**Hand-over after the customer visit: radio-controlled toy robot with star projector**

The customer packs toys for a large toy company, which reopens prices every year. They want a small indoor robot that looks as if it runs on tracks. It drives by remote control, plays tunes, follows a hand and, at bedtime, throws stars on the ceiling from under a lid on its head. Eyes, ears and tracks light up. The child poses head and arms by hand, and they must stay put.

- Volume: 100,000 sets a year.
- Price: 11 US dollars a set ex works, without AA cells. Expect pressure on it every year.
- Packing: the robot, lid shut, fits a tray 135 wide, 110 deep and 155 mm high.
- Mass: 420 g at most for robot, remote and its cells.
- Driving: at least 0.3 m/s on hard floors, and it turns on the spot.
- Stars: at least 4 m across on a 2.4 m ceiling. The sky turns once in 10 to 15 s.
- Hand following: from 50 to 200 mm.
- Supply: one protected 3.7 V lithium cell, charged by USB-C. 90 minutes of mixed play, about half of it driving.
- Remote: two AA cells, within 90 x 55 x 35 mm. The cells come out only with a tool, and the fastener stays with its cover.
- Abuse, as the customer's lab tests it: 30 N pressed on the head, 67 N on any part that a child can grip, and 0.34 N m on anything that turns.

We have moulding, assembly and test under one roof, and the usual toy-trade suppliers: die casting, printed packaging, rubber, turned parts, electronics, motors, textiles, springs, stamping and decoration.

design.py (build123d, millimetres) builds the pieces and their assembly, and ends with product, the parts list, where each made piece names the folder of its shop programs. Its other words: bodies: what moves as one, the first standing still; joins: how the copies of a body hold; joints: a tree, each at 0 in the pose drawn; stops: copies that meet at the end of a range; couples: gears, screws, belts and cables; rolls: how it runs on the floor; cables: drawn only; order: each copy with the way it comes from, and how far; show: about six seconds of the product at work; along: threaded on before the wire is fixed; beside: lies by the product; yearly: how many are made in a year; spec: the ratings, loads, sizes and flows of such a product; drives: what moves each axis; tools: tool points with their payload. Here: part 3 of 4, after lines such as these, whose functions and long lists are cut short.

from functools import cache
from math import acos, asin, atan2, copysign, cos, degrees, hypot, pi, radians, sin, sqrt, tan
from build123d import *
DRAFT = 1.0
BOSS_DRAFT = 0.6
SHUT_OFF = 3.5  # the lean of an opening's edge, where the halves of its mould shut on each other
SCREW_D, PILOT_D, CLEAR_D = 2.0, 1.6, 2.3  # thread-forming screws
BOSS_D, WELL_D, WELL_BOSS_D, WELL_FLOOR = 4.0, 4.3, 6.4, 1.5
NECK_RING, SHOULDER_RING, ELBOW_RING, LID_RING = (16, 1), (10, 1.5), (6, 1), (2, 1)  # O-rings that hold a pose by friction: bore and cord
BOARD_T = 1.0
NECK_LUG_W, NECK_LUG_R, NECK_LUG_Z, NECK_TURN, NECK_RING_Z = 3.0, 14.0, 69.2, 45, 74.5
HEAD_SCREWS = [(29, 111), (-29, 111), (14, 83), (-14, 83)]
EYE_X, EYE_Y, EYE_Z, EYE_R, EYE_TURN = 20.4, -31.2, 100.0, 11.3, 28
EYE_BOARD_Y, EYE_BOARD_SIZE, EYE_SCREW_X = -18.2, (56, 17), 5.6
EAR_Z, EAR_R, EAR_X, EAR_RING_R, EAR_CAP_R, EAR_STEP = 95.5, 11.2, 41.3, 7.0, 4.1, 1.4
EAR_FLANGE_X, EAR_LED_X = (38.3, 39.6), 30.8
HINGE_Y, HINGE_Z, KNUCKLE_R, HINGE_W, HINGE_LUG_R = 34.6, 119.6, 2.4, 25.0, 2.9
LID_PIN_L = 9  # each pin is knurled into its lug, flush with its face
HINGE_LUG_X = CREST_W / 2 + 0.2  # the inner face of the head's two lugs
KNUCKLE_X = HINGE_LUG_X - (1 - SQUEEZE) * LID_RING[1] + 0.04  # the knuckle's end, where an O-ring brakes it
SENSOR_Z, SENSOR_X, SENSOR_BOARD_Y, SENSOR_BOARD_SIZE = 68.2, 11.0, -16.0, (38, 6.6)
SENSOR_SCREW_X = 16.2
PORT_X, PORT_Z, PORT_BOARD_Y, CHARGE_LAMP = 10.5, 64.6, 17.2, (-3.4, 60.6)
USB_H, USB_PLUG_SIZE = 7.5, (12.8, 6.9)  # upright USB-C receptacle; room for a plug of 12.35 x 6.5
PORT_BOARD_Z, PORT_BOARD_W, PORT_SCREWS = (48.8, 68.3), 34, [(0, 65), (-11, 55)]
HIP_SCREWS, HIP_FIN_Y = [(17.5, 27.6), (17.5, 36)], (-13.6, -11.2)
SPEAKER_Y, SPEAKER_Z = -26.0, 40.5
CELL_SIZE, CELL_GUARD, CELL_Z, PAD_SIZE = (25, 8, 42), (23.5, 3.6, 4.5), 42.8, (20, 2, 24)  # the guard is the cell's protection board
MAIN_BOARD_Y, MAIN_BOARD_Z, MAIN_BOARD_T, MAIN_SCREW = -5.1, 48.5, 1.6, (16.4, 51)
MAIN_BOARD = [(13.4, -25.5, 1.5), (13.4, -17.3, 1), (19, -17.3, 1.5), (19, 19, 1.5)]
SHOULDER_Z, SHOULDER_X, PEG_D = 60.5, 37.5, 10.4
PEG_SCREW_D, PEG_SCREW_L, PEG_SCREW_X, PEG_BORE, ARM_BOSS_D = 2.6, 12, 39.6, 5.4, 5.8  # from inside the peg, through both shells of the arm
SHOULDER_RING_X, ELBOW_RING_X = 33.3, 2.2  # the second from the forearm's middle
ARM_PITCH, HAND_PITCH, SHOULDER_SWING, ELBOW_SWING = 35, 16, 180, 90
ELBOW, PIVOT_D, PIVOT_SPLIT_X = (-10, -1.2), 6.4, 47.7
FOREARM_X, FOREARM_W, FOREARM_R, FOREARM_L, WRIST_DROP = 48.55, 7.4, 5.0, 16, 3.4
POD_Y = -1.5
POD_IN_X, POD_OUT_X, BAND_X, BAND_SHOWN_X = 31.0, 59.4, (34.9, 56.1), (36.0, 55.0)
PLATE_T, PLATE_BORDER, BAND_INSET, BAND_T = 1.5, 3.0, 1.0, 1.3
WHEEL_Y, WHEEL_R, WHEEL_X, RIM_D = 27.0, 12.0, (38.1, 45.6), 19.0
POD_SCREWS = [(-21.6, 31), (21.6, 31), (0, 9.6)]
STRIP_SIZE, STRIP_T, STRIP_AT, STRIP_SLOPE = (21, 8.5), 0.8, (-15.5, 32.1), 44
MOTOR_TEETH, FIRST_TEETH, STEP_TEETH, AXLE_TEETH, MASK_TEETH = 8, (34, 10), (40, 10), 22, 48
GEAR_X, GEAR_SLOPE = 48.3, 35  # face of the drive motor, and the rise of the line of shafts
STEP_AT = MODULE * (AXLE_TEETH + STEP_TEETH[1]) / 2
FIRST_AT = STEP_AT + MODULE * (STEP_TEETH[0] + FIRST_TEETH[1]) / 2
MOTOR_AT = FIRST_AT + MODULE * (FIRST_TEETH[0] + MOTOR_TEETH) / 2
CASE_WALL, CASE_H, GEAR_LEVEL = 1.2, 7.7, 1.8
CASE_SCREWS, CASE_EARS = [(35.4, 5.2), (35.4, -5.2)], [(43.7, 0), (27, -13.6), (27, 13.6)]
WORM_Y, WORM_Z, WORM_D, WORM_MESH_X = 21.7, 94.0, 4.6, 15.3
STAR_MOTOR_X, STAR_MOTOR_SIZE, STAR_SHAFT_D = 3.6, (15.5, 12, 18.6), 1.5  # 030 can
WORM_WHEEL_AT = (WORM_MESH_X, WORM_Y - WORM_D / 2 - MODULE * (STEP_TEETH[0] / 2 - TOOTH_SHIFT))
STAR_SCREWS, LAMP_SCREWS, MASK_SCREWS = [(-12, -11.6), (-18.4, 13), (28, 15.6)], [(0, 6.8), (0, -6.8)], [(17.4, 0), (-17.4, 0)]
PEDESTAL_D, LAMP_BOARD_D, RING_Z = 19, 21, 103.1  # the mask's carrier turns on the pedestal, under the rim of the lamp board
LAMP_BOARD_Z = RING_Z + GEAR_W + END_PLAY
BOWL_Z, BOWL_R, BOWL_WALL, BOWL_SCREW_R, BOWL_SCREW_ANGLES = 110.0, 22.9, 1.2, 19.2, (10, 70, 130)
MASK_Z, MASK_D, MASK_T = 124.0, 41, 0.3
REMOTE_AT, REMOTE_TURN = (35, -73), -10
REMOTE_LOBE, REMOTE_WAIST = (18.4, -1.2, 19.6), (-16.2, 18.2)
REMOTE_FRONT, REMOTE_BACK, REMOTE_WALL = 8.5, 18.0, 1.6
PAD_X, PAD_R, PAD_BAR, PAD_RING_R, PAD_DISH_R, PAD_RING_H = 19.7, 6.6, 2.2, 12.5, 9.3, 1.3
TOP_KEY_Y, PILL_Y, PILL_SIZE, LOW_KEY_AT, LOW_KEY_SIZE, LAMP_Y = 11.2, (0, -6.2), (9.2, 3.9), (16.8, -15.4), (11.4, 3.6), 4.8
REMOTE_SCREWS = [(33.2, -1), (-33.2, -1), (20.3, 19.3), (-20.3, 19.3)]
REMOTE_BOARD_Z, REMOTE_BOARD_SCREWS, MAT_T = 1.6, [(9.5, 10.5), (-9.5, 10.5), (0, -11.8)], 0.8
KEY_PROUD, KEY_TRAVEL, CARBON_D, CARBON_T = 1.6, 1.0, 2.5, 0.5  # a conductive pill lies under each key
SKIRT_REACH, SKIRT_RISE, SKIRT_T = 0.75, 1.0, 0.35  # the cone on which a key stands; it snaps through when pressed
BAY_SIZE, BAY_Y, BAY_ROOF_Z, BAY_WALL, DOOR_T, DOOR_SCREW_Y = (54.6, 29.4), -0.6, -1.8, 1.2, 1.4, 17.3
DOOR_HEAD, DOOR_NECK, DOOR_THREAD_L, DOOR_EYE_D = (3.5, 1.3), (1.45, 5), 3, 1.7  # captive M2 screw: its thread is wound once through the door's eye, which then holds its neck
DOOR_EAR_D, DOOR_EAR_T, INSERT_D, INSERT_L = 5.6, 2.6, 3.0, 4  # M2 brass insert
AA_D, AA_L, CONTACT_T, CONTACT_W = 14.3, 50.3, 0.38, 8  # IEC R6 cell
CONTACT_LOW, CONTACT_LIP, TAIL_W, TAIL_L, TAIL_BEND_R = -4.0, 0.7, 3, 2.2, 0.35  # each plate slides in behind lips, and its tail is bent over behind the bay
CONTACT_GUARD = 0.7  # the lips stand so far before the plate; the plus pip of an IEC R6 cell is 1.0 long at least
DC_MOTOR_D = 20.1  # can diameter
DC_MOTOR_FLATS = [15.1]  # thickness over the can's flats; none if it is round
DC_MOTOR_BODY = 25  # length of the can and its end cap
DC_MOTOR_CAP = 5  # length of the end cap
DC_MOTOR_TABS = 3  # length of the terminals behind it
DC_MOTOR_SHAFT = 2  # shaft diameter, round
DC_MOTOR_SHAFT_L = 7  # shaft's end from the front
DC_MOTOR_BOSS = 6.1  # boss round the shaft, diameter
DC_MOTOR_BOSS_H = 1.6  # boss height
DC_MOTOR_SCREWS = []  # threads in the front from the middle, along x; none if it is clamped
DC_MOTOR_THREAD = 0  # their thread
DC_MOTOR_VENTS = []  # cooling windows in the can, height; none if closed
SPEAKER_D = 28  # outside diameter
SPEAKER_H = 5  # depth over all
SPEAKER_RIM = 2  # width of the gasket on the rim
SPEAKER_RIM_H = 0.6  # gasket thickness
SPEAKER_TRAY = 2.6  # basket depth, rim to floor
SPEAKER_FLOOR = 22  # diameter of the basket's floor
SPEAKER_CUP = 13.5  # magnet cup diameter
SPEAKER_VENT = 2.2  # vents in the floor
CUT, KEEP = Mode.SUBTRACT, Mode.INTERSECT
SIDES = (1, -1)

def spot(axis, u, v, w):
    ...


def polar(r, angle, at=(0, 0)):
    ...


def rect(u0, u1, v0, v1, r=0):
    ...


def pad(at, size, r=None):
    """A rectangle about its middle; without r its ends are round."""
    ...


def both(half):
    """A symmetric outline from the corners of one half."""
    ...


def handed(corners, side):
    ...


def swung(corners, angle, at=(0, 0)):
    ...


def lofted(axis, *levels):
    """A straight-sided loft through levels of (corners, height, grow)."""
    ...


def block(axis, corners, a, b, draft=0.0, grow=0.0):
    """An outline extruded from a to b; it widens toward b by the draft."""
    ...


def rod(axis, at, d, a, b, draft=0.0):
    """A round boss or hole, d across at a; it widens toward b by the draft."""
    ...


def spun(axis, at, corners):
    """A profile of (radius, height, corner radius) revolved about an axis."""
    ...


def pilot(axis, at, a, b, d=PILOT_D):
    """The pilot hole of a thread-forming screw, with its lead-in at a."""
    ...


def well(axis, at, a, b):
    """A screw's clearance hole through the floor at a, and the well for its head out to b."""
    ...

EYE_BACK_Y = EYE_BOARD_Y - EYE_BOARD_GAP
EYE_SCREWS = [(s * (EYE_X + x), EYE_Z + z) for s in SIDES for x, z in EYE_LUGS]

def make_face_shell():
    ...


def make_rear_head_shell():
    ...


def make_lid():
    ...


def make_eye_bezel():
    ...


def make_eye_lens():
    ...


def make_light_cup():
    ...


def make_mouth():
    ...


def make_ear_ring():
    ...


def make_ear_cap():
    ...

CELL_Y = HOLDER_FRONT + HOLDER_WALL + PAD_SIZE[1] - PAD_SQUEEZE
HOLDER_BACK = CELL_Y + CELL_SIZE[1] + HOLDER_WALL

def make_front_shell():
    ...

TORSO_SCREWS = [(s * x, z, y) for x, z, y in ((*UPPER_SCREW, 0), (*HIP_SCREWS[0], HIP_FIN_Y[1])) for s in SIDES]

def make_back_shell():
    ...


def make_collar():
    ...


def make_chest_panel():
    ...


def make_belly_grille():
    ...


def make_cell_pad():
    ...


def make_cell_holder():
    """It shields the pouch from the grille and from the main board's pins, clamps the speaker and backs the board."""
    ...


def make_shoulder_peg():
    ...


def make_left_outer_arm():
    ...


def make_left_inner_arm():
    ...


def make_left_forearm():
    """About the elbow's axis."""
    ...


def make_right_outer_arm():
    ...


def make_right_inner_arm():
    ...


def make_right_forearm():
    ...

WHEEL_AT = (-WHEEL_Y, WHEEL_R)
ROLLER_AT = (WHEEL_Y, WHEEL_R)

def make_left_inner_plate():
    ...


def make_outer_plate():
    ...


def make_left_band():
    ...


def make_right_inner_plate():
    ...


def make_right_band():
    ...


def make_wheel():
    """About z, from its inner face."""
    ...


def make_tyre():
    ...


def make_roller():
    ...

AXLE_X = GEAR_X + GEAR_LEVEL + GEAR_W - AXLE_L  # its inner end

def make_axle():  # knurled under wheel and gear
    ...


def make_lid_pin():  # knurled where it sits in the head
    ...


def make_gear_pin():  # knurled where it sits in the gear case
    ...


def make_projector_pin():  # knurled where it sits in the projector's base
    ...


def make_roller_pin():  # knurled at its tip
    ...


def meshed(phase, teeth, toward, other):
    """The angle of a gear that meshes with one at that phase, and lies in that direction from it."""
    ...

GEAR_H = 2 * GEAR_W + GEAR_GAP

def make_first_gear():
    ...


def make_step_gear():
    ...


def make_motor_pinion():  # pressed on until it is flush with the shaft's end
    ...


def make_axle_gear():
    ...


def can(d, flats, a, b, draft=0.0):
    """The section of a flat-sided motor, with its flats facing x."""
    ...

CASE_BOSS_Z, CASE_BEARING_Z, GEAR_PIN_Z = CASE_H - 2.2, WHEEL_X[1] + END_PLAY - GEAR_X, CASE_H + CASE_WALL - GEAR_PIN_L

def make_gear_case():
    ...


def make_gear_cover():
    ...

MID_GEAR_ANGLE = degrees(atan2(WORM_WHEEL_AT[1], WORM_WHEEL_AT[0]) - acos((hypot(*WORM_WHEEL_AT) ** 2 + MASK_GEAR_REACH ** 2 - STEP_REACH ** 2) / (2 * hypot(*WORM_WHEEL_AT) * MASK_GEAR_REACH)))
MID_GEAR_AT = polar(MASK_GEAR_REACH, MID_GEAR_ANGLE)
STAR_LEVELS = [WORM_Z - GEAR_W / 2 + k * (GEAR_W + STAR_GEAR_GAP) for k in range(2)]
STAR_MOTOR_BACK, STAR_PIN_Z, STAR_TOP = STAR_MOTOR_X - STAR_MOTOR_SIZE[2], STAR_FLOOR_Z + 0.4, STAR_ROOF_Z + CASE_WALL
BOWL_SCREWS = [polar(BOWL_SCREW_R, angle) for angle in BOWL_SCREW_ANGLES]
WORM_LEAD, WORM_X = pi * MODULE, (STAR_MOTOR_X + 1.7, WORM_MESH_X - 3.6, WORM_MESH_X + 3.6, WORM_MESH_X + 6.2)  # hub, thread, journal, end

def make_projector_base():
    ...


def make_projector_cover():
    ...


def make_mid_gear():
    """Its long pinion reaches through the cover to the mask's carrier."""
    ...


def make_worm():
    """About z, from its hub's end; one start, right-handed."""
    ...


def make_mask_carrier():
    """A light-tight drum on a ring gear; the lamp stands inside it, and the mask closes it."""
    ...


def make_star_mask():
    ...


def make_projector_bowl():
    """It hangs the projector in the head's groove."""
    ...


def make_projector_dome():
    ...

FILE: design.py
# ======== Remote control

def remote_outline(grips):
    """Two lobes, two horns and a waist; the rear shell adds the aerial's nub and the grips."""
    x, y, r = REMOTE_LOBE
    low, high = REMOTE_WAIST
    lobe = [(*polar(r / cos(radians(22.5)), angle, (x, y)), r) for angle in (-67.5, -22.5, 22.5)]
    horn = [(*polar(r / cos(radians(12)), 57, (x, y)), 2), (26.4, 23.5, 4), (15.4, 23.5, 4), (11.6, high - 0.8, 2)]
    if not grips:
        return both([(3.6, low, 4), (10.3, y - r, 12), *lobe, *horn, (4, high, 20)])
    return both([(5, y - r + 0.3, 8), (8.6, y - r + 0.8, 2), (12, y - r - 1.6, 4), (19, y - r - 1.6, 3), (21.3, y - r, 1.5), (*lobe[0][:2], 11), *lobe[1:], *horn, (4, high + 0.1, 0.6), (1.9, 23, 1.7)])


STEERING_KEYS = [((x, 0), angle) for x, angles in ((-PAD_X, (90, 270)), (PAD_X, (0, 180))) for angle in angles]


def remote_keys():
    """The outlines of the ten keys."""
    def half_disc(r, bar):
        reach = degrees(acos(bar / 2 / r))
        return [(*polar(r, -reach), 0.5), *((*polar(r / cos(radians(reach / 4)), reach * k), r * (1 if abs(k) < 0.5 else 0.9 - 1.4 / r)) for k in (-0.75, -0.25, 0.25, 0.75)), (*polar(r, reach), 0.5)]
    keys = [swung(half_disc(PAD_R - 0.1, PAD_BAR), angle, at) for at, angle in STEERING_KEYS]
    keys += [swung(half_disc(3.5, 0.1), angle, (s * 0.75, TOP_KEY_Y)) for s, angle in ((1, 0), (-1, 180))]
    keys += [pad((0, y), PILL_SIZE) for y in PILL_Y]
    return keys + [swung(pad((0, 0), LOW_KEY_SIZE), -6 * s, (s * LOW_KEY_AT[0], LOW_KEY_AT[1])) for s in SIDES]


KEY_SPOTS = [(-PAD_X, 3.7), (-PAD_X, -3.7), (PAD_X + 3.7, 0), (PAD_X - 3.7, 0), (2.5, TOP_KEY_Y), (-2.5, TOP_KEY_Y), *((0, y) for y in PILL_Y), *((s * LOW_KEY_AT[0], LOW_KEY_AT[1]) for s in SIDES)]
KEY_VENTS = [(0, 1), (1, 9), (2, 3), (3, 8), (4, 5), (6, 7)]  # keys whose air a groove lets into one another
MAT_Z = REMOTE_BOARD_Z + BOARD_T
REMOTE_BOARD = both([(4.3, -14.4, 3), (10.8, -18.85, 9), (24.5, -18.85, 12), (29.5, -14.1, 2), (29.5, 8, 2), (24, 15.3, 2), (11, 15.3, 5), (4, 16.15, 10)])


@cache
def make_remote_top():
    face, ring, inside = REMOTE_FRONT, REMOTE_FRONT + PAD_RING_H, REMOTE_FRONT - REMOTE_WALL
    edge = remote_outline(False)
    with BuildPart() as top:
        add(lofted("z", (edge, 0, 0), (edge, face - 3.4, -0.12), (edge, face - 1.6, -0.55), (edge, face - 0.45, -1.3), (edge, face, -2.3)))
        sweeps = [rod("z", (s * PAD_X, 2.4), 2 * PAD_RING_R + 6, 0, 12) for s in SIDES]
        add(block("z", rect(-40, 40, -24, sum(PILL_Y) / 2), face - 0.35, face + 1, 20) - sweeps, mode=CUT)  # sunk panel under the rings
        add(block("z", both([(4.8, TOP_KEY_Y + 1), (10, 20)]), face - 0.25, face + 1, 20), mode=CUT)  # facet over the top keys
        for s in SIDES:  # a horn that is set back, and a ring round each pair of steering keys, running up on to it
            add(block("z", handed([(10.4, 17), (19, 12.4, 20), (34, 10), (34, 25), (10.4, 25)], s), face - 0.4, face + 1, 20), mode=CUT)
            add(spun("z", (s * PAD_X, 0), [(0, face - 0.5), (PAD_RING_R + 0.3, face - 0.5), (PAD_RING_R - 0.2, ring, 0.7), (0, ring)]))
            add(block("z", handed([(17.6, 8), (28.6, 4), (24.4, 20.4, 1.6), (17.6, 20.4, 1.6)], s), face - 0.5, ring - 0.1, -15))
            add(spun("z", (s * PAD_X, 0), [(0, face + 0.2), (PAD_R + 0.9, face + 0.2), (PAD_DISH_R + 0.5, ring + 0.3), (0, ring + 0.3)]), mode=CUT)
        add(lofted("z", (edge, 0, -REMOTE_WALL), (edge, inside - 1.2, -REMOTE_WALL - 0.15), (edge, inside, -REMOTE_WALL - 0.9)), mode=CUT)
        add([*(rod("z", at, BOSS_D, 0, inside + 0.4, BOSS_DRAFT) for at in REMOTE_SCREWS), *(rod("z", at, d, z, inside + 0.2, BOSS_DRAFT) for at in REMOTE_BOARD_SCREWS for d, z in ((BOSS_D, MAT_Z), (5.2, MAT_Z + MAT_T)))])
        add([*(block("z", key, inside - 0.5, ring + 1, grow=0.2) for key in remote_keys()), rod("z", (0, LAMP_Y), 3.2, inside - 0.5, ring)], mode=CUT)
        add([*(pilot("z", at, 0, 5.2) for at in REMOTE_SCREWS), *(pilot("z", at, MAT_Z, MAT_Z + 4.5) for at in REMOTE_BOARD_SCREWS)], mode=CUT)
    return top.part


BAY = pad((0, BAY_Y), BAY_SIZE, 0.5)
CELL_ROWS = [BAY_Y - s * (AA_D / 2 + 0.2) for s in SIDES]  # the first ends in the plus contact
AA_Z = BAY_ROOF_Z - AA_D / 2 - 0.1
DOOR_TABS = [rect(x - 3, x + 3, BAY_Y - BAY_SIZE[1] / 2 - 2.4, BAY_Y - BAY_SIZE[1] / 2 + 0.2) for x in (-15, 15)]
DOOR = both([(BAY_SIZE[0] / 2 + 0.7, BAY_Y - BAY_SIZE[1] / 2, 1), (BAY_SIZE[0] / 2 + 0.7, BAY_Y + BAY_SIZE[1] / 2 - 2.5, 1), (BAY_SIZE[0] / 2 - 1.8, BAY_Y + BAY_SIZE[1] / 2 + 0.7, 1),
             (DOOR_EAR_D / 2, BAY_Y + BAY_SIZE[1] / 2 + 0.7, 0.5), (DOOR_EAR_D / 2, DOOR_SCREW_Y + DOOR_EAR_D / 2, DOOR_EAR_D / 2)])
DOOR_EAR = both([(DOOR_EAR_D / 2, BAY_Y + BAY_SIZE[1] / 2 - 0.6), (DOOR_EAR_D / 2, DOOR_SCREW_Y + DOOR_EAR_D / 2, DOOR_EAR_D / 2)])
DOOR_HEAD_Z = DOOR_HEAD[1] + 0.1 - REMOTE_BACK
INSERT_Z = DOOR_HEAD_Z + DOOR_NECK[1] - 0.2
BAY_WEBS = [rect(-1, 12.6, 14, 30), rect(17.4, 23.2, 14, 19.3), rect(26, 32, 13, 19), rect(28, 33, -3.4, 1.4), rect(24.8, 32, -22, -15), rect(-1, 11.2, -24, -15)]  # tie the bay to walls and wells


def door_tab_slots():
    return [block("z", tab, DOOR_T - REMOTE_BACK, BAY_ROOF_Z + BAY_WALL, SHUT_OFF, 0.2) for tab in DOOR_TABS]


def contact_tail_holes():
    return [block("z", handed(rect(BAY_SIZE[0] / 2 - 1.2, BAY_SIZE[0] / 2, y - TAIL_W / 2 - 0.1, y + TAIL_W / 2 + 0.1), s), BAY_ROOF_Z - 0.5, 1) for s in SIDES for y in CELL_ROWS]


def contact_guide(side, y, way):
    """A hooked rib along one edge of a contact plate. A cell's plus pip reaches the plate between two of them, its flat end doesn't."""
    wall, edge = BAY_SIZE[0] / 2, y + way * (CONTACT_W / 2 + 0.1)
    slot, lip = wall - CONTACT_T - 0.08, wall - CONTACT_T - CONTACT_GUARD
    hook = [(wall + 0.5, edge), (slot, edge), (slot, edge - way * CONTACT_LIP), (lip, edge - way * CONTACT_LIP), (lip, edge + way * 1.2), (wall + 0.5, edge + way * 1.2)]
    return block("z", handed(hook, side), BAY_ROOF_Z, AA_Z + CONTACT_LOW + 1.5, -0.55)


def door_screw_bore():
    """The insert lies so deep that the screw's thread can be drawn right out of it before it meets the door."""
    ear, r, end = DOOR_EAR_T - REMOTE_BACK, INSERT_D / 2, INSERT_Z + INSERT_L
    stepped = spun("z", (0, DOOR_SCREW_Y), [(0, ear), (r + 0.2, ear), (r + 0.15, INSERT_Z - 0.3), (r, INSERT_Z), (r, end), (1.1, end), (1, BAY_ROOF_Z), (0, BAY_ROOF_Z)])
    return stepped + block("z", DOOR_EAR, ear, -REMOTE_BACK, grow=0.15)


@cache
def make_remote_bottom():
    back, inside, seat = -REMOTE_BACK, REMOTE_WALL - REMOTE_BACK, DOOR_T - REMOTE_BACK
    edge, room_edge = remote_outline(True), remote_outline(False)
    with BuildPart() as room:
        add(lofted("z", (room_edge, 0, -REMOTE_WALL), (room_edge, inside + 1, -REMOTE_WALL - 0.4), (room_edge, inside, -REMOTE_WALL - 0.9)))
        add([block("z", BAY, BAY_ROOF_Z + BAY_WALL, back, BOSS_DRAFT, BAY_WALL), *(rod("z", at, WELL_BOSS_D, 0, back, BOSS_DRAFT) for at in REMOTE_SCREWS)], mode=CUT)
        add([block("z", handed(web, s), BAY_ROOF_Z + BAY_WALL, back, BOSS_DRAFT) for web in BAY_WEBS for s in SIDES], mode=CUT)
    with BuildPart() as bottom:
        add(lofted("z", (edge, 0, 0), (edge, back + 1.6, -0.43), (edge, back + 0.45, -0.75), (edge, back, -1.2)))
        add(room.part, mode=CUT)
        add([block("z", BAY, BAY_ROOF_Z, back, BOSS_DRAFT), block("z", DOOR, seat, back - 1, grow=0.15)], mode=CUT)  # bay for two AA cells
        add([contact_guide(s, y, way) for y, outward in zip(CELL_ROWS, (-1, 1)) for s, way in ((1, 1), (1, -1), (-1, outward))])
        add([*door_tab_slots(), *contact_tail_holes(), door_screw_bore(), *(well("z", at, 0, back) for at in REMOTE_SCREWS)], mode=CUT)
        add(block("z", pad((0, -18), (10, 1.8)), BAY_ROOF_Z, back, DRAFT), mode=CUT)  # cored
    return bottom.part


@cache
def make_battery_door():
    back, seat = -REMOTE_BACK, DOOR_T - REMOTE_BACK
    with BuildPart() as door:
        add(block("z", DOOR, seat, back))
        add([block("z", rect(tab[0][0], tab[1][0], tab[0][1] + 1, tab[2][1] + 1.6), seat, seat + 1.1) for tab in DOOR_TABS])
        add(block("z", DOOR_EAR, seat, back + DOOR_EAR_T))
        add([rod("z", (0, DOOR_SCREW_Y), DOOR_HEAD[0] + 0.25, DOOR_HEAD_Z, back), rod("z", (0, DOOR_SCREW_Y), DOOR_EYE_D, back, back + DOOR_EAR_T)], mode=CUT)
    return door.part


KEY_FOOT_Z = MAT_Z + KEY_TRAVEL + CARBON_T


def key_pockets():
    """The room under each key, and the grooves that let its air out."""
    slope, web = SKIRT_REACH / SKIRT_RISE, MAT_Z + MAT_T
    inside = lambda z: SKIRT_REACH - (z - web) * slope - SKIRT_T * hypot(1, slope)
    pockets = [lofted("z", (key, MAT_Z, inside(web - 0.2)), (key, web - 0.2, inside(web - 0.2)), (key, KEY_FOOT_Z, inside(KEY_FOOT_Z))) for key in remote_keys()]
    runs = [(KEY_SPOTS[a], Vector(KEY_SPOTS[b]) - Vector(KEY_SPOTS[a])) for a, b in KEY_VENTS]
    return [*pockets, *(block("z", swung(rect(0, run.length, -0.5, 0.5), degrees(atan2(run.Y, run.X)), at), MAT_Z, MAT_Z + 0.2) for at, run in runs)]


@cache
def make_keypad():
    """Ten keys on conical skirts; each has a carbon pill that bridges its pads on the board."""
    web, top = MAT_Z + MAT_T, REMOTE_FRONT + KEY_PROUD
    arrow = [(4.2, 0), (2.1, 2.6), (1.7, 2.1), (3.4, 0), (1.7, -2.1), (2.1, -2.6)]
    with BuildPart() as mat:
        add(block("z", REMOTE_BOARD, MAT_Z, web))
        add([lofted("z", (key, web, SKIRT_REACH), (key, web + SKIRT_RISE, 0), (key, top, -0.06)) for key in remote_keys()])
        add([block("z", swung([(x + 0.8, y) for x, y in arrow], angle, at), top, top + 0.2) for at, angle in STEERING_KEYS])
        add(key_pockets(), mode=CUT)
        add([rod("z", (0, LAMP_Y), 3.9, MAT_Z, web), *(rod("z", at, BOSS_D + 0.1, MAT_Z, web) for at in REMOTE_BOARD_SCREWS)], mode=CUT)
    return mat.part


CONTACT_HIGH = BAY_ROOF_Z - AA_Z
TAIL_ROOT = CONTACT_HIGH + BAY_WALL  # where the tail's bend begins
TAIL_FLAT = pi / 2 * (TAIL_BEND_R + CONTACT_T / 2) + TAIL_L - TAIL_BEND_R
BRIDGE_TAILS = [y - BAY_Y for y in CELL_ROWS]


def contact_outline(tails, end):
    """A plate with a tail at each of these places; the tails reach to end."""
    half = max(tails) + CONTACT_W / 2
    top = [corner for u in reversed(tails) for corner in ((u + TAIL_W / 2, CONTACT_HIGH, 0.3), (u + TAIL_W / 2, end), (u - TAIL_W / 2, end), (u - TAIL_W / 2, CONTACT_HIGH, 0.3))]
    return [(half, CONTACT_LOW, 1), (half, CONTACT_HIGH, 0.5), *top, (-half, CONTACT_HIGH, 0.5), (-half, CONTACT_LOW, 1)]

def contact_plate(tails):
    """As it sits in the bay, with its tails bent over."""
    over, end = TAIL_ROOT + TAIL_BEND_R, CONTACT_T + TAIL_L
    bent = [(TAIL_ROOT - 0.2, 0), (over + CONTACT_T, 0, TAIL_BEND_R + CONTACT_T), (over + CONTACT_T, end), (over, end), (over, CONTACT_T, TAIL_BEND_R), (TAIL_ROOT - 0.2, CONTACT_T)]
    with BuildPart() as plate:
        add(block("z", contact_outline(tails, TAIL_ROOT), 0, CONTACT_T))
        add([block("x", bent, u - TAIL_W / 2, u + TAIL_W / 2) for u in tails])
    return plate.part


SPRING_L = BAY_SIZE[0] - 2 * CONTACT_T - AA_L
SPRING_D, SPRING_WIRE, SPRING_FREE = 5.5, 0.5, 7


def make_cell_contact():
    return contact_plate([0])


def make_cell_bridge():
    return contact_plate(BRIDGE_TAILS)


def make_cell_spring():
    with BuildPart() as spring:
        with BuildSketch():
            Circle(SPRING_D / 2)
            Circle(SPRING_D / 2 - SPRING_WIRE, mode=CUT)
        extrude(amount=SPRING_L)
    return spring.part


# ======== Circuit boards: bare, with the parts' side up

LED_LEGS, RGB_LEGS, RECEIVER_LEGS = (-1.27, 1.27), (-1.905, -0.635, 0.635, 1.905), (-2, 0, 2)
SWITCH_PINS, SWITCH_LEGS = (-2, 0, 2), (-4.1, 4.1)
PORT_BOARD_MID = sum(PORT_BOARD_Z) / 2
on_main = lambda x, z: (-x, z - MAIN_BOARD_Z)
on_port = lambda x, z: (-x, z - PORT_BOARD_MID)
BOARDS = {  # outline, screw holes
    "main": (both(MAIN_BOARD), [on_main(s * MAIN_SCREW[0], MAIN_SCREW[1]) for s in SIDES]),
    "port": (pad((0, 0), (PORT_BOARD_W, PORT_BOARD_Z[1] - PORT_BOARD_Z[0]), 2), [on_port(*at) for at in PORT_SCREWS]),
    "sensor": (pad((0, 0), SENSOR_BOARD_SIZE, 1.5), [(s * SENSOR_SCREW_X, 0) for s in SIDES]),
    "eye": (pad((0, 0), EYE_BOARD_SIZE, 3), [(s * EYE_SCREW_X, 0) for s in SIDES]),
    "lamp": (pad((0, 0), (LAMP_BOARD_D, LAMP_BOARD_D)), LAMP_SCREWS),
    "strip": (pad((0, 0), STRIP_SIZE, 1), []),
    "remote": (REMOTE_BOARD, REMOTE_BOARD_SCREWS)}
BOARD_HOLE_D, LEG_HOLE_D, RGB_HOLE_D = 2.2, 0.9, 0.7
SOCKETS = {  # the middle of each keyed socket on its board
    "main": {"supply": (-13, -13), "left pod": (-6.2, -21.4), "right pod": (6.2, -22.5), "head": (0, 15.6), "sensors": (12.6, 15.6), "speaker": (-12.6, 15.6)},
    "port": {"cell": (-11, -5.8), "main": (-0.5, -5.8)},
    "eye": {"neck": (-20.2, -5), "lamp": (-14.6, 5.2), "right ear": (-23.4, 5.2), "motor": (15.6, 5.2), "left ear": (23.4, 5.2)}}
WIRE_PADS = {  # where leads are soldered
    "sensor": [(x, 0) for x in (-7.9, -5.8, -3.7, 3.7, 7.9)], "lamp": [(-5.2, 2.1 * k) for k in (1.5, 0.5, -0.5, -1.5)], "strip": [(8.4, 1.6), (8.4, -1.6)], "remote": [(24.5, -8), (24.5, 6.8)]}
AERIAL_PADS = {"main": (16.4, -15), "remote": (17, 12.5)}


def bare_board(name, legs=(), thickness=BOARD_T):
    corners, screws = BOARDS[name]
    with BuildPart() as board:
        add(block("z", corners, 0, thickness))
        for at, d in [*((at, BOARD_HOLE_D) for at in screws), *legs]:
            with Locations(at):
                Hole(d / 2)
    return board.part


def make_main_board():
    return bare_board("main", thickness=MAIN_BOARD_T)


def make_port_board():
    u, v = on_port(PORT_X, PORT_Z)
    return bare_board("port", [*(((u + k, v), 0.8) for k in SWITCH_PINS), *(((u + k, v), 1.5) for k in SWITCH_LEGS)])


def make_sensor_board():
    return bare_board("sensor", [((x, 0), LEG_HOLE_D) for x in (*RECEIVER_LEGS, *(s * SENSOR_X + k for s in SIDES for k in LED_LEGS))])


def make_eye_board():
    return bare_board("eye", [((s * EYE_X + k, 0), RGB_HOLE_D) for s in SIDES for k in RGB_LEGS])


def make_lamp_board():
    return bare_board("lamp")


def make_light_strip():
    return bare_board("strip", thickness=STRIP_T)


def make_remote_board():
    return bare_board("remote", [((k, LAMP_Y), LEG_HOLE_D) for k in LED_LEGS])


# ======== Bought parts

UP, DOWN = (Align.CENTER, Align.CENTER, Align.MIN), (Align.CENTER, Align.CENTER, Align.MAX)


@cache
def make_screw(length, d=SCREW_D):
    head_r, head_h = 0.95 * d, 0.83 * d
    with BuildPart() as screw:
        add(spun("z", (0, 0), [(0, -length), (0.1 * d, -length), (d / 2, 0.8 * d - length), (d / 2, 0), (head_r, 0), (head_r, 0.48 * d), (0.65 * d, head_h), (0, head_h)]))
        with Locations((0, 0, head_h)):
            Box(d, 0.45, 0.9 * d, mode=CUT)
            Box(0.45, d, 0.9 * d, mode=CUT)
    return screw.part


def make_door_screw():
    (head_d, head_h), (neck_d, neck_l), r = DOOR_HEAD, DOOR_NECK, SCREW_D / 2
    end = -neck_l - DOOR_THREAD_L
    with BuildPart() as screw:
        add(spun("z", (0, 0), [(0, end), (r - 0.3, end), (r, end + 0.3), (r, -neck_l), (neck_d / 2, -neck_l), (neck_d / 2, 0), (head_d / 2, 0), (head_d / 2, head_h, 0.8), (0, head_h)]))
        with Locations((0, 0, head_h)):
            Box(2, 0.45, 1.8, mode=CUT)
            Box(0.45, 2, 1.8, mode=CUT)
    return screw.part


def make_door_insert():
    with BuildPart() as insert:
        Cylinder(INSERT_D / 2, INSERT_L, align=DOWN)
        Hole(SCREW_D / 2)
    return insert.part


@cache
def make_o_ring(bore_d, cord):
    with BuildPart() as ring:
        Torus((bore_d + cord) / 2, cord / 2)
    return ring.part


@cache
def make_led(d, legs=LED_LEGS):
    with BuildPart() as led:
        Cylinder(d / 2 + 0.4, 1, align=UP)
        add(spun("z", (0, 0), [(0, 1), (d / 2, 1), (d / 2, 1.72 * d, d / 2 - 0.1), (0, 1.72 * d)]))
        with Locations(*((x, 0) for x in legs)):
            Box(0.45, 0.45, 2.2, align=DOWN)
    return led.part


def dc_motor_helper(width, top, length):
    with BuildSketch(Plane.XY.offset(top)) as outline:
        Circle(width / 2)
        for flats in DC_MOTOR_FLATS:
            Rectangle(width + 1, flats + width - DC_MOTOR_D, mode=Mode.INTERSECT)
    return extrude(outline.sketch, -length)


def make_dc_motor_motor():
    top = Align.CENTER, Align.CENTER, Align.MAX
    with BuildPart() as motor:
        add(dc_motor_helper(DC_MOTOR_D, 0, DC_MOTOR_BODY - DC_MOTOR_CAP))
        fillet(motor.faces().sort_by(Axis.Z)[-1].edges(), 0.9)  # the can is drawn from sheet
        add(dc_motor_helper(DC_MOTOR_D - 1, DC_MOTOR_CAP - DC_MOTOR_BODY, DC_MOTOR_CAP))  # plastic end cap
        Cylinder(DC_MOTOR_BOSS / 2, DC_MOTOR_BOSS_H, align=(Align.CENTER, Align.CENTER, Align.MIN))
        Cylinder(DC_MOTOR_SHAFT / 2 + 0.02, 2 * DC_MOTOR_BOSS_H + 2, mode=Mode.SUBTRACT)
        with Locations((0, 0, -DC_MOTOR_BODY)):
            Cylinder(DC_MOTOR_BOSS / 2, DC_MOTOR_TABS / 2, align=top)  # rear bearing
        with Locations((-DC_MOTOR_D * 0.33, 0, -DC_MOTOR_BODY), (DC_MOTOR_D * 0.33, 0, -DC_MOTOR_BODY)):
            Box(0.4, DC_MOTOR_D * 0.1, DC_MOTOR_TABS, align=top)  # terminals
        for x in DC_MOTOR_SCREWS:
            with Locations((x, 0, 0)):
                Cylinder(DC_MOTOR_THREAD / 2, 6, mode=Mode.SUBTRACT)
        for high in DC_MOTOR_VENTS:
            with Locations((0, DC_MOTOR_D / 2, -high), (0, -DC_MOTOR_D / 2, -high)):
                Box(DC_MOTOR_D * 0.35, 4, high, mode=Mode.SUBTRACT)
    return motor.part


def make_dc_motor_shaft():
    with BuildPart() as shaft:
        with Locations((0, 0, -DC_MOTOR_BOSS_H - 0.9)):
            Cylinder(DC_MOTOR_SHAFT / 2, DC_MOTOR_SHAFT_L + DC_MOTOR_BOSS_H + 0.9, align=(Align.CENTER, Align.CENTER, Align.MIN))
        chamfer(shaft.edges().group_by(Axis.Z)[-1], 0.2)
    return shaft.part


def make_star_motor():
    """A flat-sided can with its end cap and terminals; its flats face x."""
    d, flats, length = STAR_MOTOR_SIZE
    with BuildPart() as motor:
        add(can(d, flats, 0, 4 - length))
        fillet(motor.faces().sort_by(Axis.Z)[-1].edges(), 0.9)
        add(can(d - 1, flats - 1, 4 - length, -length))
        add([rod("z", (0, 0), 4, 0, 1.6), rod("z", (0, 0), 4, -length, -length - 1.5)])
        add(rod("z", (0, 0), STAR_SHAFT_D + 0.04, 1.6, -2.6), mode=CUT)
        with Locations(*((0, s * 5, -length) for s in SIDES)):
            Box(1.5, 0.4, 3, align=DOWN)
    return motor.part


def make_star_motor_shaft():
    with BuildPart() as shaft:
        add(rod("z", (0, 0), STAR_SHAFT_D, -2.5, 9))
        chamfer(shaft.edges().group_by(Axis.Z)[-1], 0.2)
    return shaft.part


def make_speaker_basket():
    a, b, g = SPEAKER_D / 2 - SPEAKER_RIM - 0.8, SPEAKER_FLOOR / 2, -SPEAKER_RIM_H
    with BuildPart() as basket:
        with BuildSketch(Plane.XZ):  # 0.5 mm sheet, pressed to a tray with a flat rim
            with BuildLine():
                Polyline((0, -SPEAKER_TRAY), (b, -SPEAKER_TRAY), (a, g), (SPEAKER_D / 2, g), (SPEAKER_D / 2, g - 0.5), (a + 0.5, g - 0.5), (b + 0.4, -SPEAKER_TRAY - 0.5), (0, -SPEAKER_TRAY - 0.5), close=True)
            make_face()
        revolve(axis=Axis.Z)
        with PolarLocations((SPEAKER_CUP + SPEAKER_FLOOR) / 4, 6):
            Cylinder(SPEAKER_VENT / 2, 100, mode=Mode.SUBTRACT)
        with Locations((0, 0, -SPEAKER_H)):
            Cylinder(SPEAKER_CUP / 2, SPEAKER_H - SPEAKER_TRAY, align=(Align.CENTER, Align.CENTER, Align.MIN))  # the magnet in its cup
        fillet(basket.edges().group_by(Axis.Z)[0], 0.5)
    return basket.part


def make_speaker_cone():
    a, g, c = SPEAKER_D / 2 - SPEAKER_RIM, -SPEAKER_RIM_H, SPEAKER_CUP * 0.36
    roll, low = 0.07 * SPEAKER_D, -SPEAKER_TRAY + 0.6
    with BuildPart() as cone:
        with BuildSketch(Plane.XZ):  # rim, roll, cone and dome: one curve drawn twice, 0.25 mm apart
            with BuildLine():
                for up in (0, 0.25):
                    Line((a - 0.02, g + up), (a - 0.8, g + up))
                    ThreePointArc((a - 0.8, g + up), (a - 0.8 - roll / 2, g + up + 0.1 * roll), (a - 0.8 - roll, g + up))
                    Line((a - 0.8 - roll, g + up), (c, low + up))
                    ThreePointArc((c, low + up), (c / 2, low + up + 0.19 * c), (0, low + up + 0.25 * c))
                Line((a - 0.02, g), (a - 0.02, g + 0.25))
                Line((0, low + 0.25 * c), (0, low + 0.25 * c + 0.25))
            make_face()
        revolve(axis=Axis.Z)
    return cone.part


def make_speaker_gasket():
    with BuildPart() as gasket:
        Cylinder(SPEAKER_D / 2, SPEAKER_RIM_H, align=(Align.CENTER, Align.CENTER, Align.MAX))
        Cylinder(SPEAKER_D / 2 - SPEAKER_RIM, SPEAKER_RIM_H, align=(Align.CENTER, Align.CENTER, Align.MAX), mode=Mode.SUBTRACT)
    return gasket.part


def make_speaker_terminals():
    wide = (SPEAKER_FLOOR - SPEAKER_CUP) / 2 - 0.6
    with BuildPart() as terminals:
        with Locations((0, -(SPEAKER_FLOOR + SPEAKER_CUP) / 4, -SPEAKER_TRAY - 0.5)):
            Box(SPEAKER_CUP * 0.38, wide, 0.6, align=(Align.CENTER, Align.CENTER, Align.MAX))
        with Locations((-SPEAKER_CUP * 0.1, -(SPEAKER_FLOOR + SPEAKER_CUP) / 4, -SPEAKER_TRAY - 1.1), (SPEAKER_CUP * 0.1, -(SPEAKER_FLOOR + SPEAKER_CUP) / 4, -SPEAKER_TRAY - 1.1)):
            Cylinder(min(wide, SPEAKER_CUP * 0.2) * 0.4, 0.2, align=(Align.CENTER, Align.CENTER, Align.MAX))  # solder
    return terminals.part


def make_lithium_cell():
    w, t, long = CELL_SIZE
    with BuildPart() as cell:
        with Locations((0, 0, -CELL_GUARD[2] / 2)):
            Box(w, t, long - CELL_GUARD[2])
        fillet(cell.edges().filter_by(Axis.Z), 0.3 * t)
        with Locations((0, 0, (long - CELL_GUARD[2]) / 2)):
            Box(*CELL_GUARD)  # protection board under tape
    return cell.part


@cache
def make_aa_cell():
    with BuildPart() as cell:
        Cylinder(AA_D / 2, AA_L - 1.2, align=UP)
        chamfer(cell.edges().filter_by(GeomType.CIRCLE), 0.45)
        Cylinder(2.55, AA_L, align=UP)
    return cell.part


@cache
def make_carbon_pill():
    with BuildPart() as pill:
        Cylinder(CARBON_D / 2, CARBON_T, align=DOWN)
    return pill.part


def make_switch_body():
    with BuildPart() as body:
        Box(8.6, 4.4, 4.5, align=UP)
        with Locations((0, 0, 4.5)):
            Box(4.2, 1.7, 2, mode=CUT)
        with Locations(*((x, 0) for x in SWITCH_PINS)):
            Box(0.6, 0.4, 3, align=DOWN)
        with Locations(*((x, 0) for x in SWITCH_LEGS)):
            Box(0.3, 1.1, 3, align=DOWN)
    return body.part


def make_switch_lever():
    with BuildPart() as lever:
        with Locations((-1, 0, 3.55)):
            Box(2, 1.5, 4.95, align=UP)
    return lever.part


def make_usb_socket():
    with BuildPart() as socket:  # USB-C receptacle, upright
        add(block("z", pad((0, 0), (8.94, 3.16)), 0, USB_H))
        add(block("z", pad((0, 0), (8.34, 2.56)), USB_H - 6.2, USB_H), mode=CUT)
        Box(6.69, 0.7, USB_H - 1.7, align=UP)
    return socket.part


# ======== Places

def facing(axis, at, w, way):
    """A place whose z points that way along the axis."""
    return Plane(spot(axis, at[0], at[1], w), x_dir=spot(axis, -way if axis == "y" else 1, 0, 0), z_dir=spot(axis, 0, 0, way)).location


def turned(side):
    return Rot(0, 0, 90 - 90 * side)


HOME, POD_AT, ARM_AT = Location(), Pos(0, POD_Y, 0), Location((0, 0, SHOULDER_Z), (ARM_PITCH, 0, 0))
ELBOW_AT = swung([ELBOW], ARM_PITCH, (0, SHOULDER_Z))[0]
FOREARM_AT = {s: Location((s * FOREARM_X, *ELBOW_AT), (HAND_PITCH, 0, 0)) for s in SIDES}
CASE_AT = {s: POD_AT * Plane((s * GEAR_X, *WHEEL_AT), x_dir=(0, *polar(1, GEAR_SLOPE)), z_dir=(s, 0, 0)).location for s in SIDES}
STRIP_PLACE = {s: POD_AT * Plane((s * (WHEEL_X[1] - 1 - STRIP_SIZE[1] / 2), *swung([(0, 0.09)], STRIP_SLOPE, STRIP_AT)[0]), x_dir=(0, *polar(1, STRIP_SLOPE)), z_dir=(0, *polar(1, STRIP_SLOPE + 90))).location for s in SIDES}
EYE_AT = {s: Location((s * EYE_X, EYE_Y, EYE_Z), (0, 90 - 90 * s, 0)) for s in SIDES}
MAIN_AT = facing("y", (0, MAIN_BOARD_Z), MAIN_BOARD_Y, 1)
PORT_AT = facing("y", (0, PORT_BOARD_MID), PORT_BOARD_Y - BOARD_T, 1)
SENSOR_AT = facing("y", (0, SENSOR_Z), SENSOR_BOARD_Y + BOARD_T, -1)
EYE_BOARD_AT = facing("y", (0, EYE_Z), EYE_BOARD_Y + BOARD_T, -1)
SPEAKER_AT = facing("y", (0, SPEAKER_Z), SPEAKER_Y, -1) * Rot(0, 0, 90)
LAMP_AT = Pos(0, 0, LAMP_BOARD_Z)
SWITCH_AT = facing("y", (PORT_X, PORT_Z), PORT_BOARD_Y, 1)
STAR_MOTOR_AT = Plane((STAR_MOTOR_X, WORM_Y, WORM_Z), x_dir=(0, 0, 1), z_dir=(1, 0, 0)).location
REMOTE_LEAN = 1.5
REMOTE = Location((*REMOTE_AT, REMOTE_LOBE[2] - REMOTE_LOBE[1] + 1.6), (0, 0, REMOTE_TURN)) * Rot(90 - REMOTE_LEAN, 0, 0)
BAY_END = BAY_SIZE[0] / 2 - CONTACT_T

STEP_PHASE = meshed(0, AXLE_TEETH, 0, STEP_TEETH[1])
FIRST_PHASE = meshed(STEP_PHASE, STEP_TEETH[0], 0, FIRST_TEETH[1])
PINION_PHASE = meshed(FIRST_PHASE, FIRST_TEETH[0], 0, MOTOR_TEETH)
MID_PHASE = meshed(90, STEP_TEETH[1], degrees(atan2(MID_GEAR_AT[1] - WORM_WHEEL_AT[1], MID_GEAR_AT[0] - WORM_WHEEL_AT[0])), STEP_TEETH[0])
MASK_AT = Rot(0, 0, meshed(MID_PHASE, STEP_TEETH[1], MID_GEAR_ANGLE + 180, MASK_TEETH))

if __name__ == "__main__":
    assembly = Compound(children=[
        HOME * make_front_shell(),  # Front shell-1
        HOME * make_back_shell(),  # Back shell-1
        HOME * make_collar(),  # Collar-1
        HOME * make_chest_panel(),  # Chest panel-1
        HOME * make_belly_grille(),  # Belly grille-1
        SPEAKER_AT * make_speaker_basket(),  # Speaker basket-1
        SPEAKER_AT * make_speaker_cone(),  # Speaker cone-1
        SPEAKER_AT * make_speaker_gasket(),  # Speaker gasket-1
        SPEAKER_AT * make_speaker_terminals(),  # Speaker terminals-1
        HOME * make_cell_holder(),  # Cell holder-1
        facing("y", (0, CELL_Z), CELL_Y, -1) * make_cell_pad(),  # Cell pad-1
        Pos(0, CELL_Y + CELL_SIZE[1] / 2, CELL_Z) * make_lithium_cell(),  # Lithium cell-1
        MAIN_AT * make_main_board(),  # Main board-1
        PORT_AT * make_port_board(),  # Port board-1
        SWITCH_AT * make_switch_body(),  # Switch body-1
        SWITCH_AT * make_switch_lever(),  # Switch lever-1
        facing("y", (-PORT_X, PORT_Z), PORT_BOARD_Y, 1) * make_usb_socket(),  # Charging socket-1
        SENSOR_AT * make_sensor_board(),  # Sensor board-1
        SENSOR_AT * Pos(0, 0, BOARD_T) * make_led(5, RECEIVER_LEGS),  # Infrared receiver-1
        *[SENSOR_AT * Pos(s * SENSOR_X, 0, BOARD_T) * make_led(3) for s in SIDES],  # Infrared emitter
        *[facing("y", (s * SENSOR_SCREW_X, SENSOR_Z), SENSOR_BOARD_Y + BOARD_T, 1) * make_screw(5) for s in SIDES],  # Sensor screw
        *[facing("y", (x, z), y + WELL_FLOOR, 1) * make_screw(8) for x, z, y in TORSO_SCREWS],  # Torso screw
        *[facing("y", (s * HIP_SCREWS[1][0], HIP_SCREWS[1][1]), HOLDER_BACK, 1) * make_screw(10) for s in SIDES],  # Hip screw
        *[facing("y", (s * MAIN_SCREW[0], MAIN_SCREW[1]), MAIN_BOARD_Y + MAIN_BOARD_T, 1) * make_screw(12) for s in SIDES],  # Main board screw
        *[facing("y", at, PORT_BOARD_Y - BOARD_T, -1) * make_screw(5) for at in PORT_SCREWS],  # Port board screw

        Pos(0, 0, NECK_RING_Z) * make_o_ring(*NECK_RING),  # Neck O-ring-1
        HOME * make_face_shell(),  # Face shell-1
        HOME * make_rear_head_shell(),  # Rear head shell-1
        HOME * make_lid(),  # Lid-1
        *[facing("x", (HINGE_Y, HINGE_Z), s * (HINGE_W / 2 - LID_PIN_L), s) * make_lid_pin() for s in SIDES],  # Lid pin
        *[facing("x", (HINGE_Y, HINGE_Z), s * (KNUCKLE_X + HINGE_LUG_X + 0.04) / 2, s) * make_o_ring(*LID_RING) for s in SIDES],  # Lid O-ring
        *[EYE_AT[s] * make_eye_bezel() for s in SIDES],  # Eye bezel
        *[EYE_AT[s] * make_eye_lens() for s in SIDES],  # Eye lens
        *[EYE_AT[s] * make_light_cup() for s in SIDES],  # Light cup
        *[facing("y", at, EYE_BACK_Y, 1) * make_screw(8) for at in EYE_SCREWS],  # Bezel screw
        EYE_BOARD_AT * make_eye_board(),  # Eye board-1
        *[EYE_BOARD_AT * Pos(s * EYE_X, 0, BOARD_T) * make_led(5, RGB_LEGS) for s in SIDES],  # Eye LED
        *[facing("y", (s * EYE_SCREW_X, EYE_Z), EYE_BOARD_Y + BOARD_T, 1) * make_screw(8) for s in SIDES],  # Eye screw
        HOME * make_mouth(),  # Mouth-1
        *[Pos(0, 0, EAR_Z) * turned(s) * make_ear_ring() for s in SIDES],  # Ear ring
        *[Pos(0, 0, EAR_Z) * turned(s) * make_ear_cap() for s in SIDES],  # Ear cap
        *[facing("x", (0, EAR_Z), s * EAR_LED_X, s) * make_led(5) for s in SIDES],  # Ear LED
        *[facing("y", at, WELL_FLOOR, 1) * make_screw(8) for at in HEAD_SCREWS],  # Head screw

        HOME * make_projector_base(),  # Projector base-1
        HOME * make_projector_cover(),  # Projector cover-1
        STAR_MOTOR_AT * make_star_motor(),  # Projector motor-1
        STAR_MOTOR_AT * make_star_motor_shaft(),  # Projector motor shaft-1
        Plane((WORM_X[0], WORM_Y, WORM_Z), x_dir=(0, -1, 0), z_dir=(1, 0, 0)).location * make_worm(),  # Worm-1
        *[Pos(*at, STAR_PIN_Z) * make_projector_pin() for at in (WORM_WHEEL_AT, MID_GEAR_AT)],  # Projector pin
        Location((*MID_GEAR_AT, STAR_LEVELS[1]), (0, 0, MID_PHASE)) * make_mid_gear(),  # Mid gear-1
        MASK_AT * make_mask_carrier(),  # Mask carrier-1
        Pos(0, 0, MASK_Z) * MASK_AT * make_star_mask(),  # Star mask-1
        *[MASK_AT * Pos(*at, MASK_Z + MASK_T) * make_screw(5) for at in MASK_SCREWS],  # Mask screw
        HOME * make_projector_bowl(),  # Projector bowl-1
        *[Pos(*at, BOWL_Z + BOWL_WALL) * make_screw(6) for at in BOWL_SCREWS],  # Bowl screw
        HOME * make_projector_dome(),  # Projector dome-1
        LAMP_AT * make_lamp_board(),  # Lamp board-1
        *[LAMP_AT * Pos(*at, BOARD_T) * make_screw(6) for at in LAMP_SCREWS],  # Lamp screw
        *[Pos(*at, WORM_Z + WELL_FLOOR) * make_screw(6) for at in STAR_SCREWS],  # Projector screw

        *[Pos(0, 0, SHOULDER_Z) * turned(s) * make_shoulder_peg() for s in SIDES],  # Shoulder peg
        *[facing("x", (0, SHOULDER_Z), s * SHOULDER_RING_X, s) * make_o_ring(*SHOULDER_RING) for s in SIDES],  # Shoulder O-ring
        *[facing("x", ELBOW_AT, s * (FOREARM_X + ELBOW_RING_X), s) * make_o_ring(*ELBOW_RING) for s in SIDES],  # Elbow O-ring
        ARM_AT * make_left_inner_arm(),  # Left inner arm shell-1
        ARM_AT * make_right_inner_arm(),  # Right inner arm shell-1
        ARM_AT * make_left_outer_arm(),  # Left outer arm shell-1
        ARM_AT * make_right_outer_arm(),  # Right outer arm shell-1
        FOREARM_AT[1] * make_left_forearm(),  # Left forearm-1
        FOREARM_AT[-1] * make_right_forearm(),  # Right forearm-1
        *[facing("x", (0, SHOULDER_Z), s * PEG_SCREW_X, -s) * make_screw(PEG_SCREW_L, PEG_SCREW_D) for s in SIDES],  # Peg screw
        *[facing("x", ELBOW_AT, s * (PIVOT_SPLIT_X - WELL_FLOOR), -s) * make_screw(6) for s in SIDES],  # Elbow screw

        POD_AT * make_left_inner_plate(),  # Left inner plate-1
        POD_AT * make_right_inner_plate(),  # Right inner plate-1
        POD_AT * make_left_band(),  # Left band-1
        POD_AT * make_right_band(),  # Right band-1
        *[POD_AT * turned(s) * make_outer_plate() for s in SIDES],  # Outer plate
        *[POD_AT * facing("x", at, s * (BAND_X[0] - PLATE_T), -s) * make_screw(8) for s in SIDES for at in POD_SCREWS],  # Pod screw
        *[STRIP_PLACE[s] * make_light_strip() for s in SIDES],  # Light strip
        *[CASE_AT[s] * make_gear_case() for s in SIDES],  # Gear case
        *[CASE_AT[s] * make_gear_cover() for s in SIDES],  # Gear cover
        *[CASE_AT[s] * Location((MOTOR_AT, 0, 0), (0, 0, 90)) * make_dc_motor_motor() for s in SIDES],  # Drive motor
        *[CASE_AT[s] * Pos(MOTOR_AT, 0) * make_dc_motor_shaft() for s in SIDES],  # Drive motor shaft
        *[CASE_AT[s] * Location((MOTOR_AT, 0, GEAR_LEVEL), (0, 0, PINION_PHASE)) * make_motor_pinion() for s in SIDES],  # Motor pinion
        *[CASE_AT[s] * Location((FIRST_AT, 0, GEAR_LEVEL), (0, 0, FIRST_PHASE)) * make_first_gear() for s in SIDES],  # First gear
        *[CASE_AT[s] * Location((STEP_AT, 0, GEAR_LEVEL + GEAR_H), (0, 0, STEP_PHASE)) * Rot(180, 0, 0) * make_step_gear() for s in SIDES],  # Step gear
        Location((*WORM_WHEEL_AT, STAR_LEVELS[0]), (0, 0, 90)) * make_step_gear(),  # Step gear-3
        *[CASE_AT[s] * Pos(0, 0, GEAR_LEVEL) * make_axle_gear() for s in SIDES],  # Axle gear
        *[CASE_AT[s] * Pos(0, 0, AXLE_X - GEAR_X) * make_axle() for s in SIDES],  # Axle
        *[CASE_AT[s] * Pos(x, 0, GEAR_PIN_Z) * make_gear_pin() for s in SIDES for x in (STEP_AT, FIRST_AT)],  # Gear pin
        *[CASE_AT[s] * Pos(*at, CASE_BOSS_Z + WELL_FLOOR) * make_screw(6) for s in SIDES for at in CASE_SCREWS],  # Gear case screw
        *[CASE_AT[s] * Pos(x, s * y, WELL_FLOOR) * make_screw(6) for s in SIDES for x, y in CASE_EARS[:2]],  # Drive screw
        *[CASE_AT[s] * Pos(0, 0, WHEEL_X[0] - GEAR_X) * make_wheel() for s in SIDES],  # Wheel
        *[CASE_AT[s] * Pos(0, 0, WHEEL_X[0] - GEAR_X) * make_tyre() for s in SIDES],  # Tyre
        *[POD_AT * facing("x", ROLLER_AT, s * WHEEL_X[0], s) * make_roller() for s in SIDES],  # Roller
        *[POD_AT * facing("x", ROLLER_AT, s * (POD_IN_X + 1.3), s) * make_roller_pin() for s in SIDES],  # Roller pin

        REMOTE * make_remote_top(),  # Remote top-1
        REMOTE * make_remote_bottom(),  # Remote bottom-1
        REMOTE * make_keypad(),  # Keypad-1
        *[REMOTE * Pos(*at, KEY_FOOT_Z) * make_carbon_pill() for at in KEY_SPOTS],  # Carbon pill
        REMOTE * Pos(0, 0, REMOTE_BOARD_Z) * make_remote_board(),  # Remote board-1
        REMOTE * Pos(0, LAMP_Y, MAT_Z + 0.8) * make_led(3),  # Remote lamp-1
        REMOTE * make_battery_door(),  # Battery door-1
        *[REMOTE * facing("x", (y, AA_Z), BAY_END, 1) * make_cell_contact() for y in CELL_ROWS],  # Cell contact
        REMOTE * Pos(0, BAY_Y) * turned(-1) * facing("x", (0, AA_Z), BAY_END, 1) * make_cell_bridge(),  # Cell bridge-1
        *[REMOTE * facing("x", (y, AA_Z), -s * BAY_END, s) * make_cell_spring() for s, y in zip(SIDES, CELL_ROWS)],  # Cell spring
        *[REMOTE * facing("x", (y, AA_Z), s * (SPRING_L - BAY_END), s) * make_aa_cell() for s, y in zip(SIDES, CELL_ROWS)],  # AA cell
        *[REMOTE * facing("z", at, -WELL_FLOOR, -1) * make_screw(6) for at in REMOTE_SCREWS],  # Remote screw
        *[REMOTE * facing("z", at, REMOTE_BOARD_Z, -1) * make_screw(5) for at in REMOTE_BOARD_SCREWS],  # Remote board screw
        REMOTE * facing("z", (0, DOOR_SCREW_Y), INSERT_Z, -1) * make_door_insert(),  # Door insert-1
        REMOTE * facing("z", (0, DOOR_SCREW_Y), DOOR_HEAD_Z, -1) * make_door_screw(),  # Door screw-1
    ])


# ======== The product

YELLOW, BLACK, WHITE = "#f7d400 plastic", "#17191c plastic", "#f1f0ea plastic"
X, Y, Z = [1, 0, 0], [0, 1, 0], [0, 0, 1]

HANDS = [("Left", "left", 1, 1), ("Right", "right", 2, -1)]  # in piece names, in joint names, copy number, side


def made(material, finish, *names, **more):
    return {name: {"folder": name.lower().replace(" ", "_"), "material": material, "finish": finish, **more} for name in names}


def bought(what, *names, **more):
    return {name: {"bought": what, **more} for name in names}


def copies(name, *numbers):
    return [f"{name}-{k}" for k in numbers]


def point(place, *at):
    return [round(v, 3) for v in (place * Pos(*at)).position]


def way(place, *toward):
    return [round(b - a, 4) for a, b in zip(place.position, (place * Pos(*toward)).position)]


def put(names, comes, travel=40):
    return {"put": [names] if isinstance(names, str) else names, "from": comes, "travel": travel}


def first(name):
    return {"put": [name]}


def group(name, *steps):
    return {"group": name, "steps": list(steps)}


def hinge(name, on, at, axis, **more):
    return {"name": name, "type": "hinge", "on": on, "moves": name, "at": list(at), "axis": axis, **more}


BACK, FRONT, BELOW = Y, [0, -1, 0], [0, 0, -1]
REMOTE_REAR = way(REMOTE, 0, 0, -1)
CARBON_PILLS = copies("Carbon pill", *range(1, len(KEY_SPOTS) + 1))


def pod_steps(hand, side_name, k, s):
    out, inward = [s, 0, 0], [-s, 0, 0]
    return group(f"{side_name} pod", first(f"{hand} inner plate-1"), put(f"Roller-{k}", out), put(f"Roller pin-{k}", out), put(f"Light strip-{k}", out),
                 group(f"{side_name} drive", first(f"Gear case-{k}"), put(copies("Gear pin", 2 * k - 1, 2 * k), out),
                       group(f"{side_name} motor", {"put": [f"Drive motor-{k}", f"Drive motor shaft-{k}"]}, put(f"Motor pinion-{k}", out)), put(f"@{side_name} motor", inward),
                       group(f"{side_name} tyred wheel", first(f"Wheel-{k}"), put(f"Tyre-{k}", out), put(f"Axle-{k}", out)), put(f"@{side_name} tyred wheel", inward),
                       put(f"Axle gear-{k}", out),  # pressed on while both ends of the axle lie open
                       put(f"First gear-{k}", out), put(f"Step gear-{k}", out), put(f"Gear cover-{k}", out), put(copies("Gear case screw", 2 * k - 1, 2 * k), out)),
                 put(f"@{side_name} drive", out), put(copies("Drive screw", 2 * k - 1, 2 * k), out), put(f"{hand} band-1", out), put(f"Outer plate-{k}", out),
                 put(copies("Pod screw", 3 * k - 2, 3 * k - 1, 3 * k), inward))


def arm_steps(hand, side_name, k, s):
    out, inward = [s, 0, 0], [-s, 0, 0]
    return group(f"{side_name} arm", first(f"Shoulder peg-{k}"), put(f"Shoulder O-ring-{k}", out), put(f"{hand} inner arm shell-1", out),
                 put(f"{hand} forearm-1", out), put(f"Elbow O-ring-{k}", out), put(f"{hand} outer arm shell-1", out), put([f"Peg screw-{k}", f"Elbow screw-{k}"], inward))


PROJECTOR_STEPS = group(
    "projector", first("Projector base-1"), put(copies("Projector pin", 1, 2), Z), put("Step gear-3", Z),
    group("worm drive", {"put": ["Projector motor-1", "Projector motor shaft-1"]}, put("Worm-1", X)), put("@worm drive", Z),
    put("Mid gear-1", Z), put("Projector cover-1", Z), put(copies("Projector screw", 1, 2, 3), Z), put("Projector bowl-1", Z), put(copies("Bowl screw", 1, 2, 3), Z),
    put("Mask carrier-1", Z), put("Lamp board-1", Z), put(copies("Lamp screw", 1, 2), Z), put("Star mask-1", Z), put(copies("Mask screw", 1, 2), Z), put("Projector dome-1", Z))
HEAD_STEPS = group(
    "head", first("Face shell-1"), put("Mouth-1", BACK), put(copies("Eye bezel", 1, 2), BACK), put(copies("Eye lens", 1, 2), BACK), put(copies("Light cup", 1, 2), BACK), put(copies("Bezel screw", 1, 2, 3, 4), BACK),
    group("eye lamps", first("Eye board-1"), put(copies("Eye LED", 1, 2), FRONT)), put("@eye lamps", BACK), put(copies("Eye screw", 1, 2), BACK),
    *(step for _, name, k, s in HANDS for step in (group(f"{name} ear", first(f"Ear ring-{k}"), put(f"Ear cap-{k}", [s, 0, 0]), put(f"Ear LED-{k}", [-s, 0, 0])), put(f"@{name} ear", BACK))),
    PROJECTOR_STEPS, put("@projector", BACK, 70), put("Rear head shell-1", BACK, 50), put(copies("Head screw", 1, 2, 3, 4), BACK), put("Lid-1", Z), put(copies("Lid O-ring", 1, 2), BACK),
    put("Lid pin-1", X), put("Lid pin-2", [-1, 0, 0]),
    {"put": ["Neck O-ring-1"], "in_place": "opened"})  # it is stretched over the flange
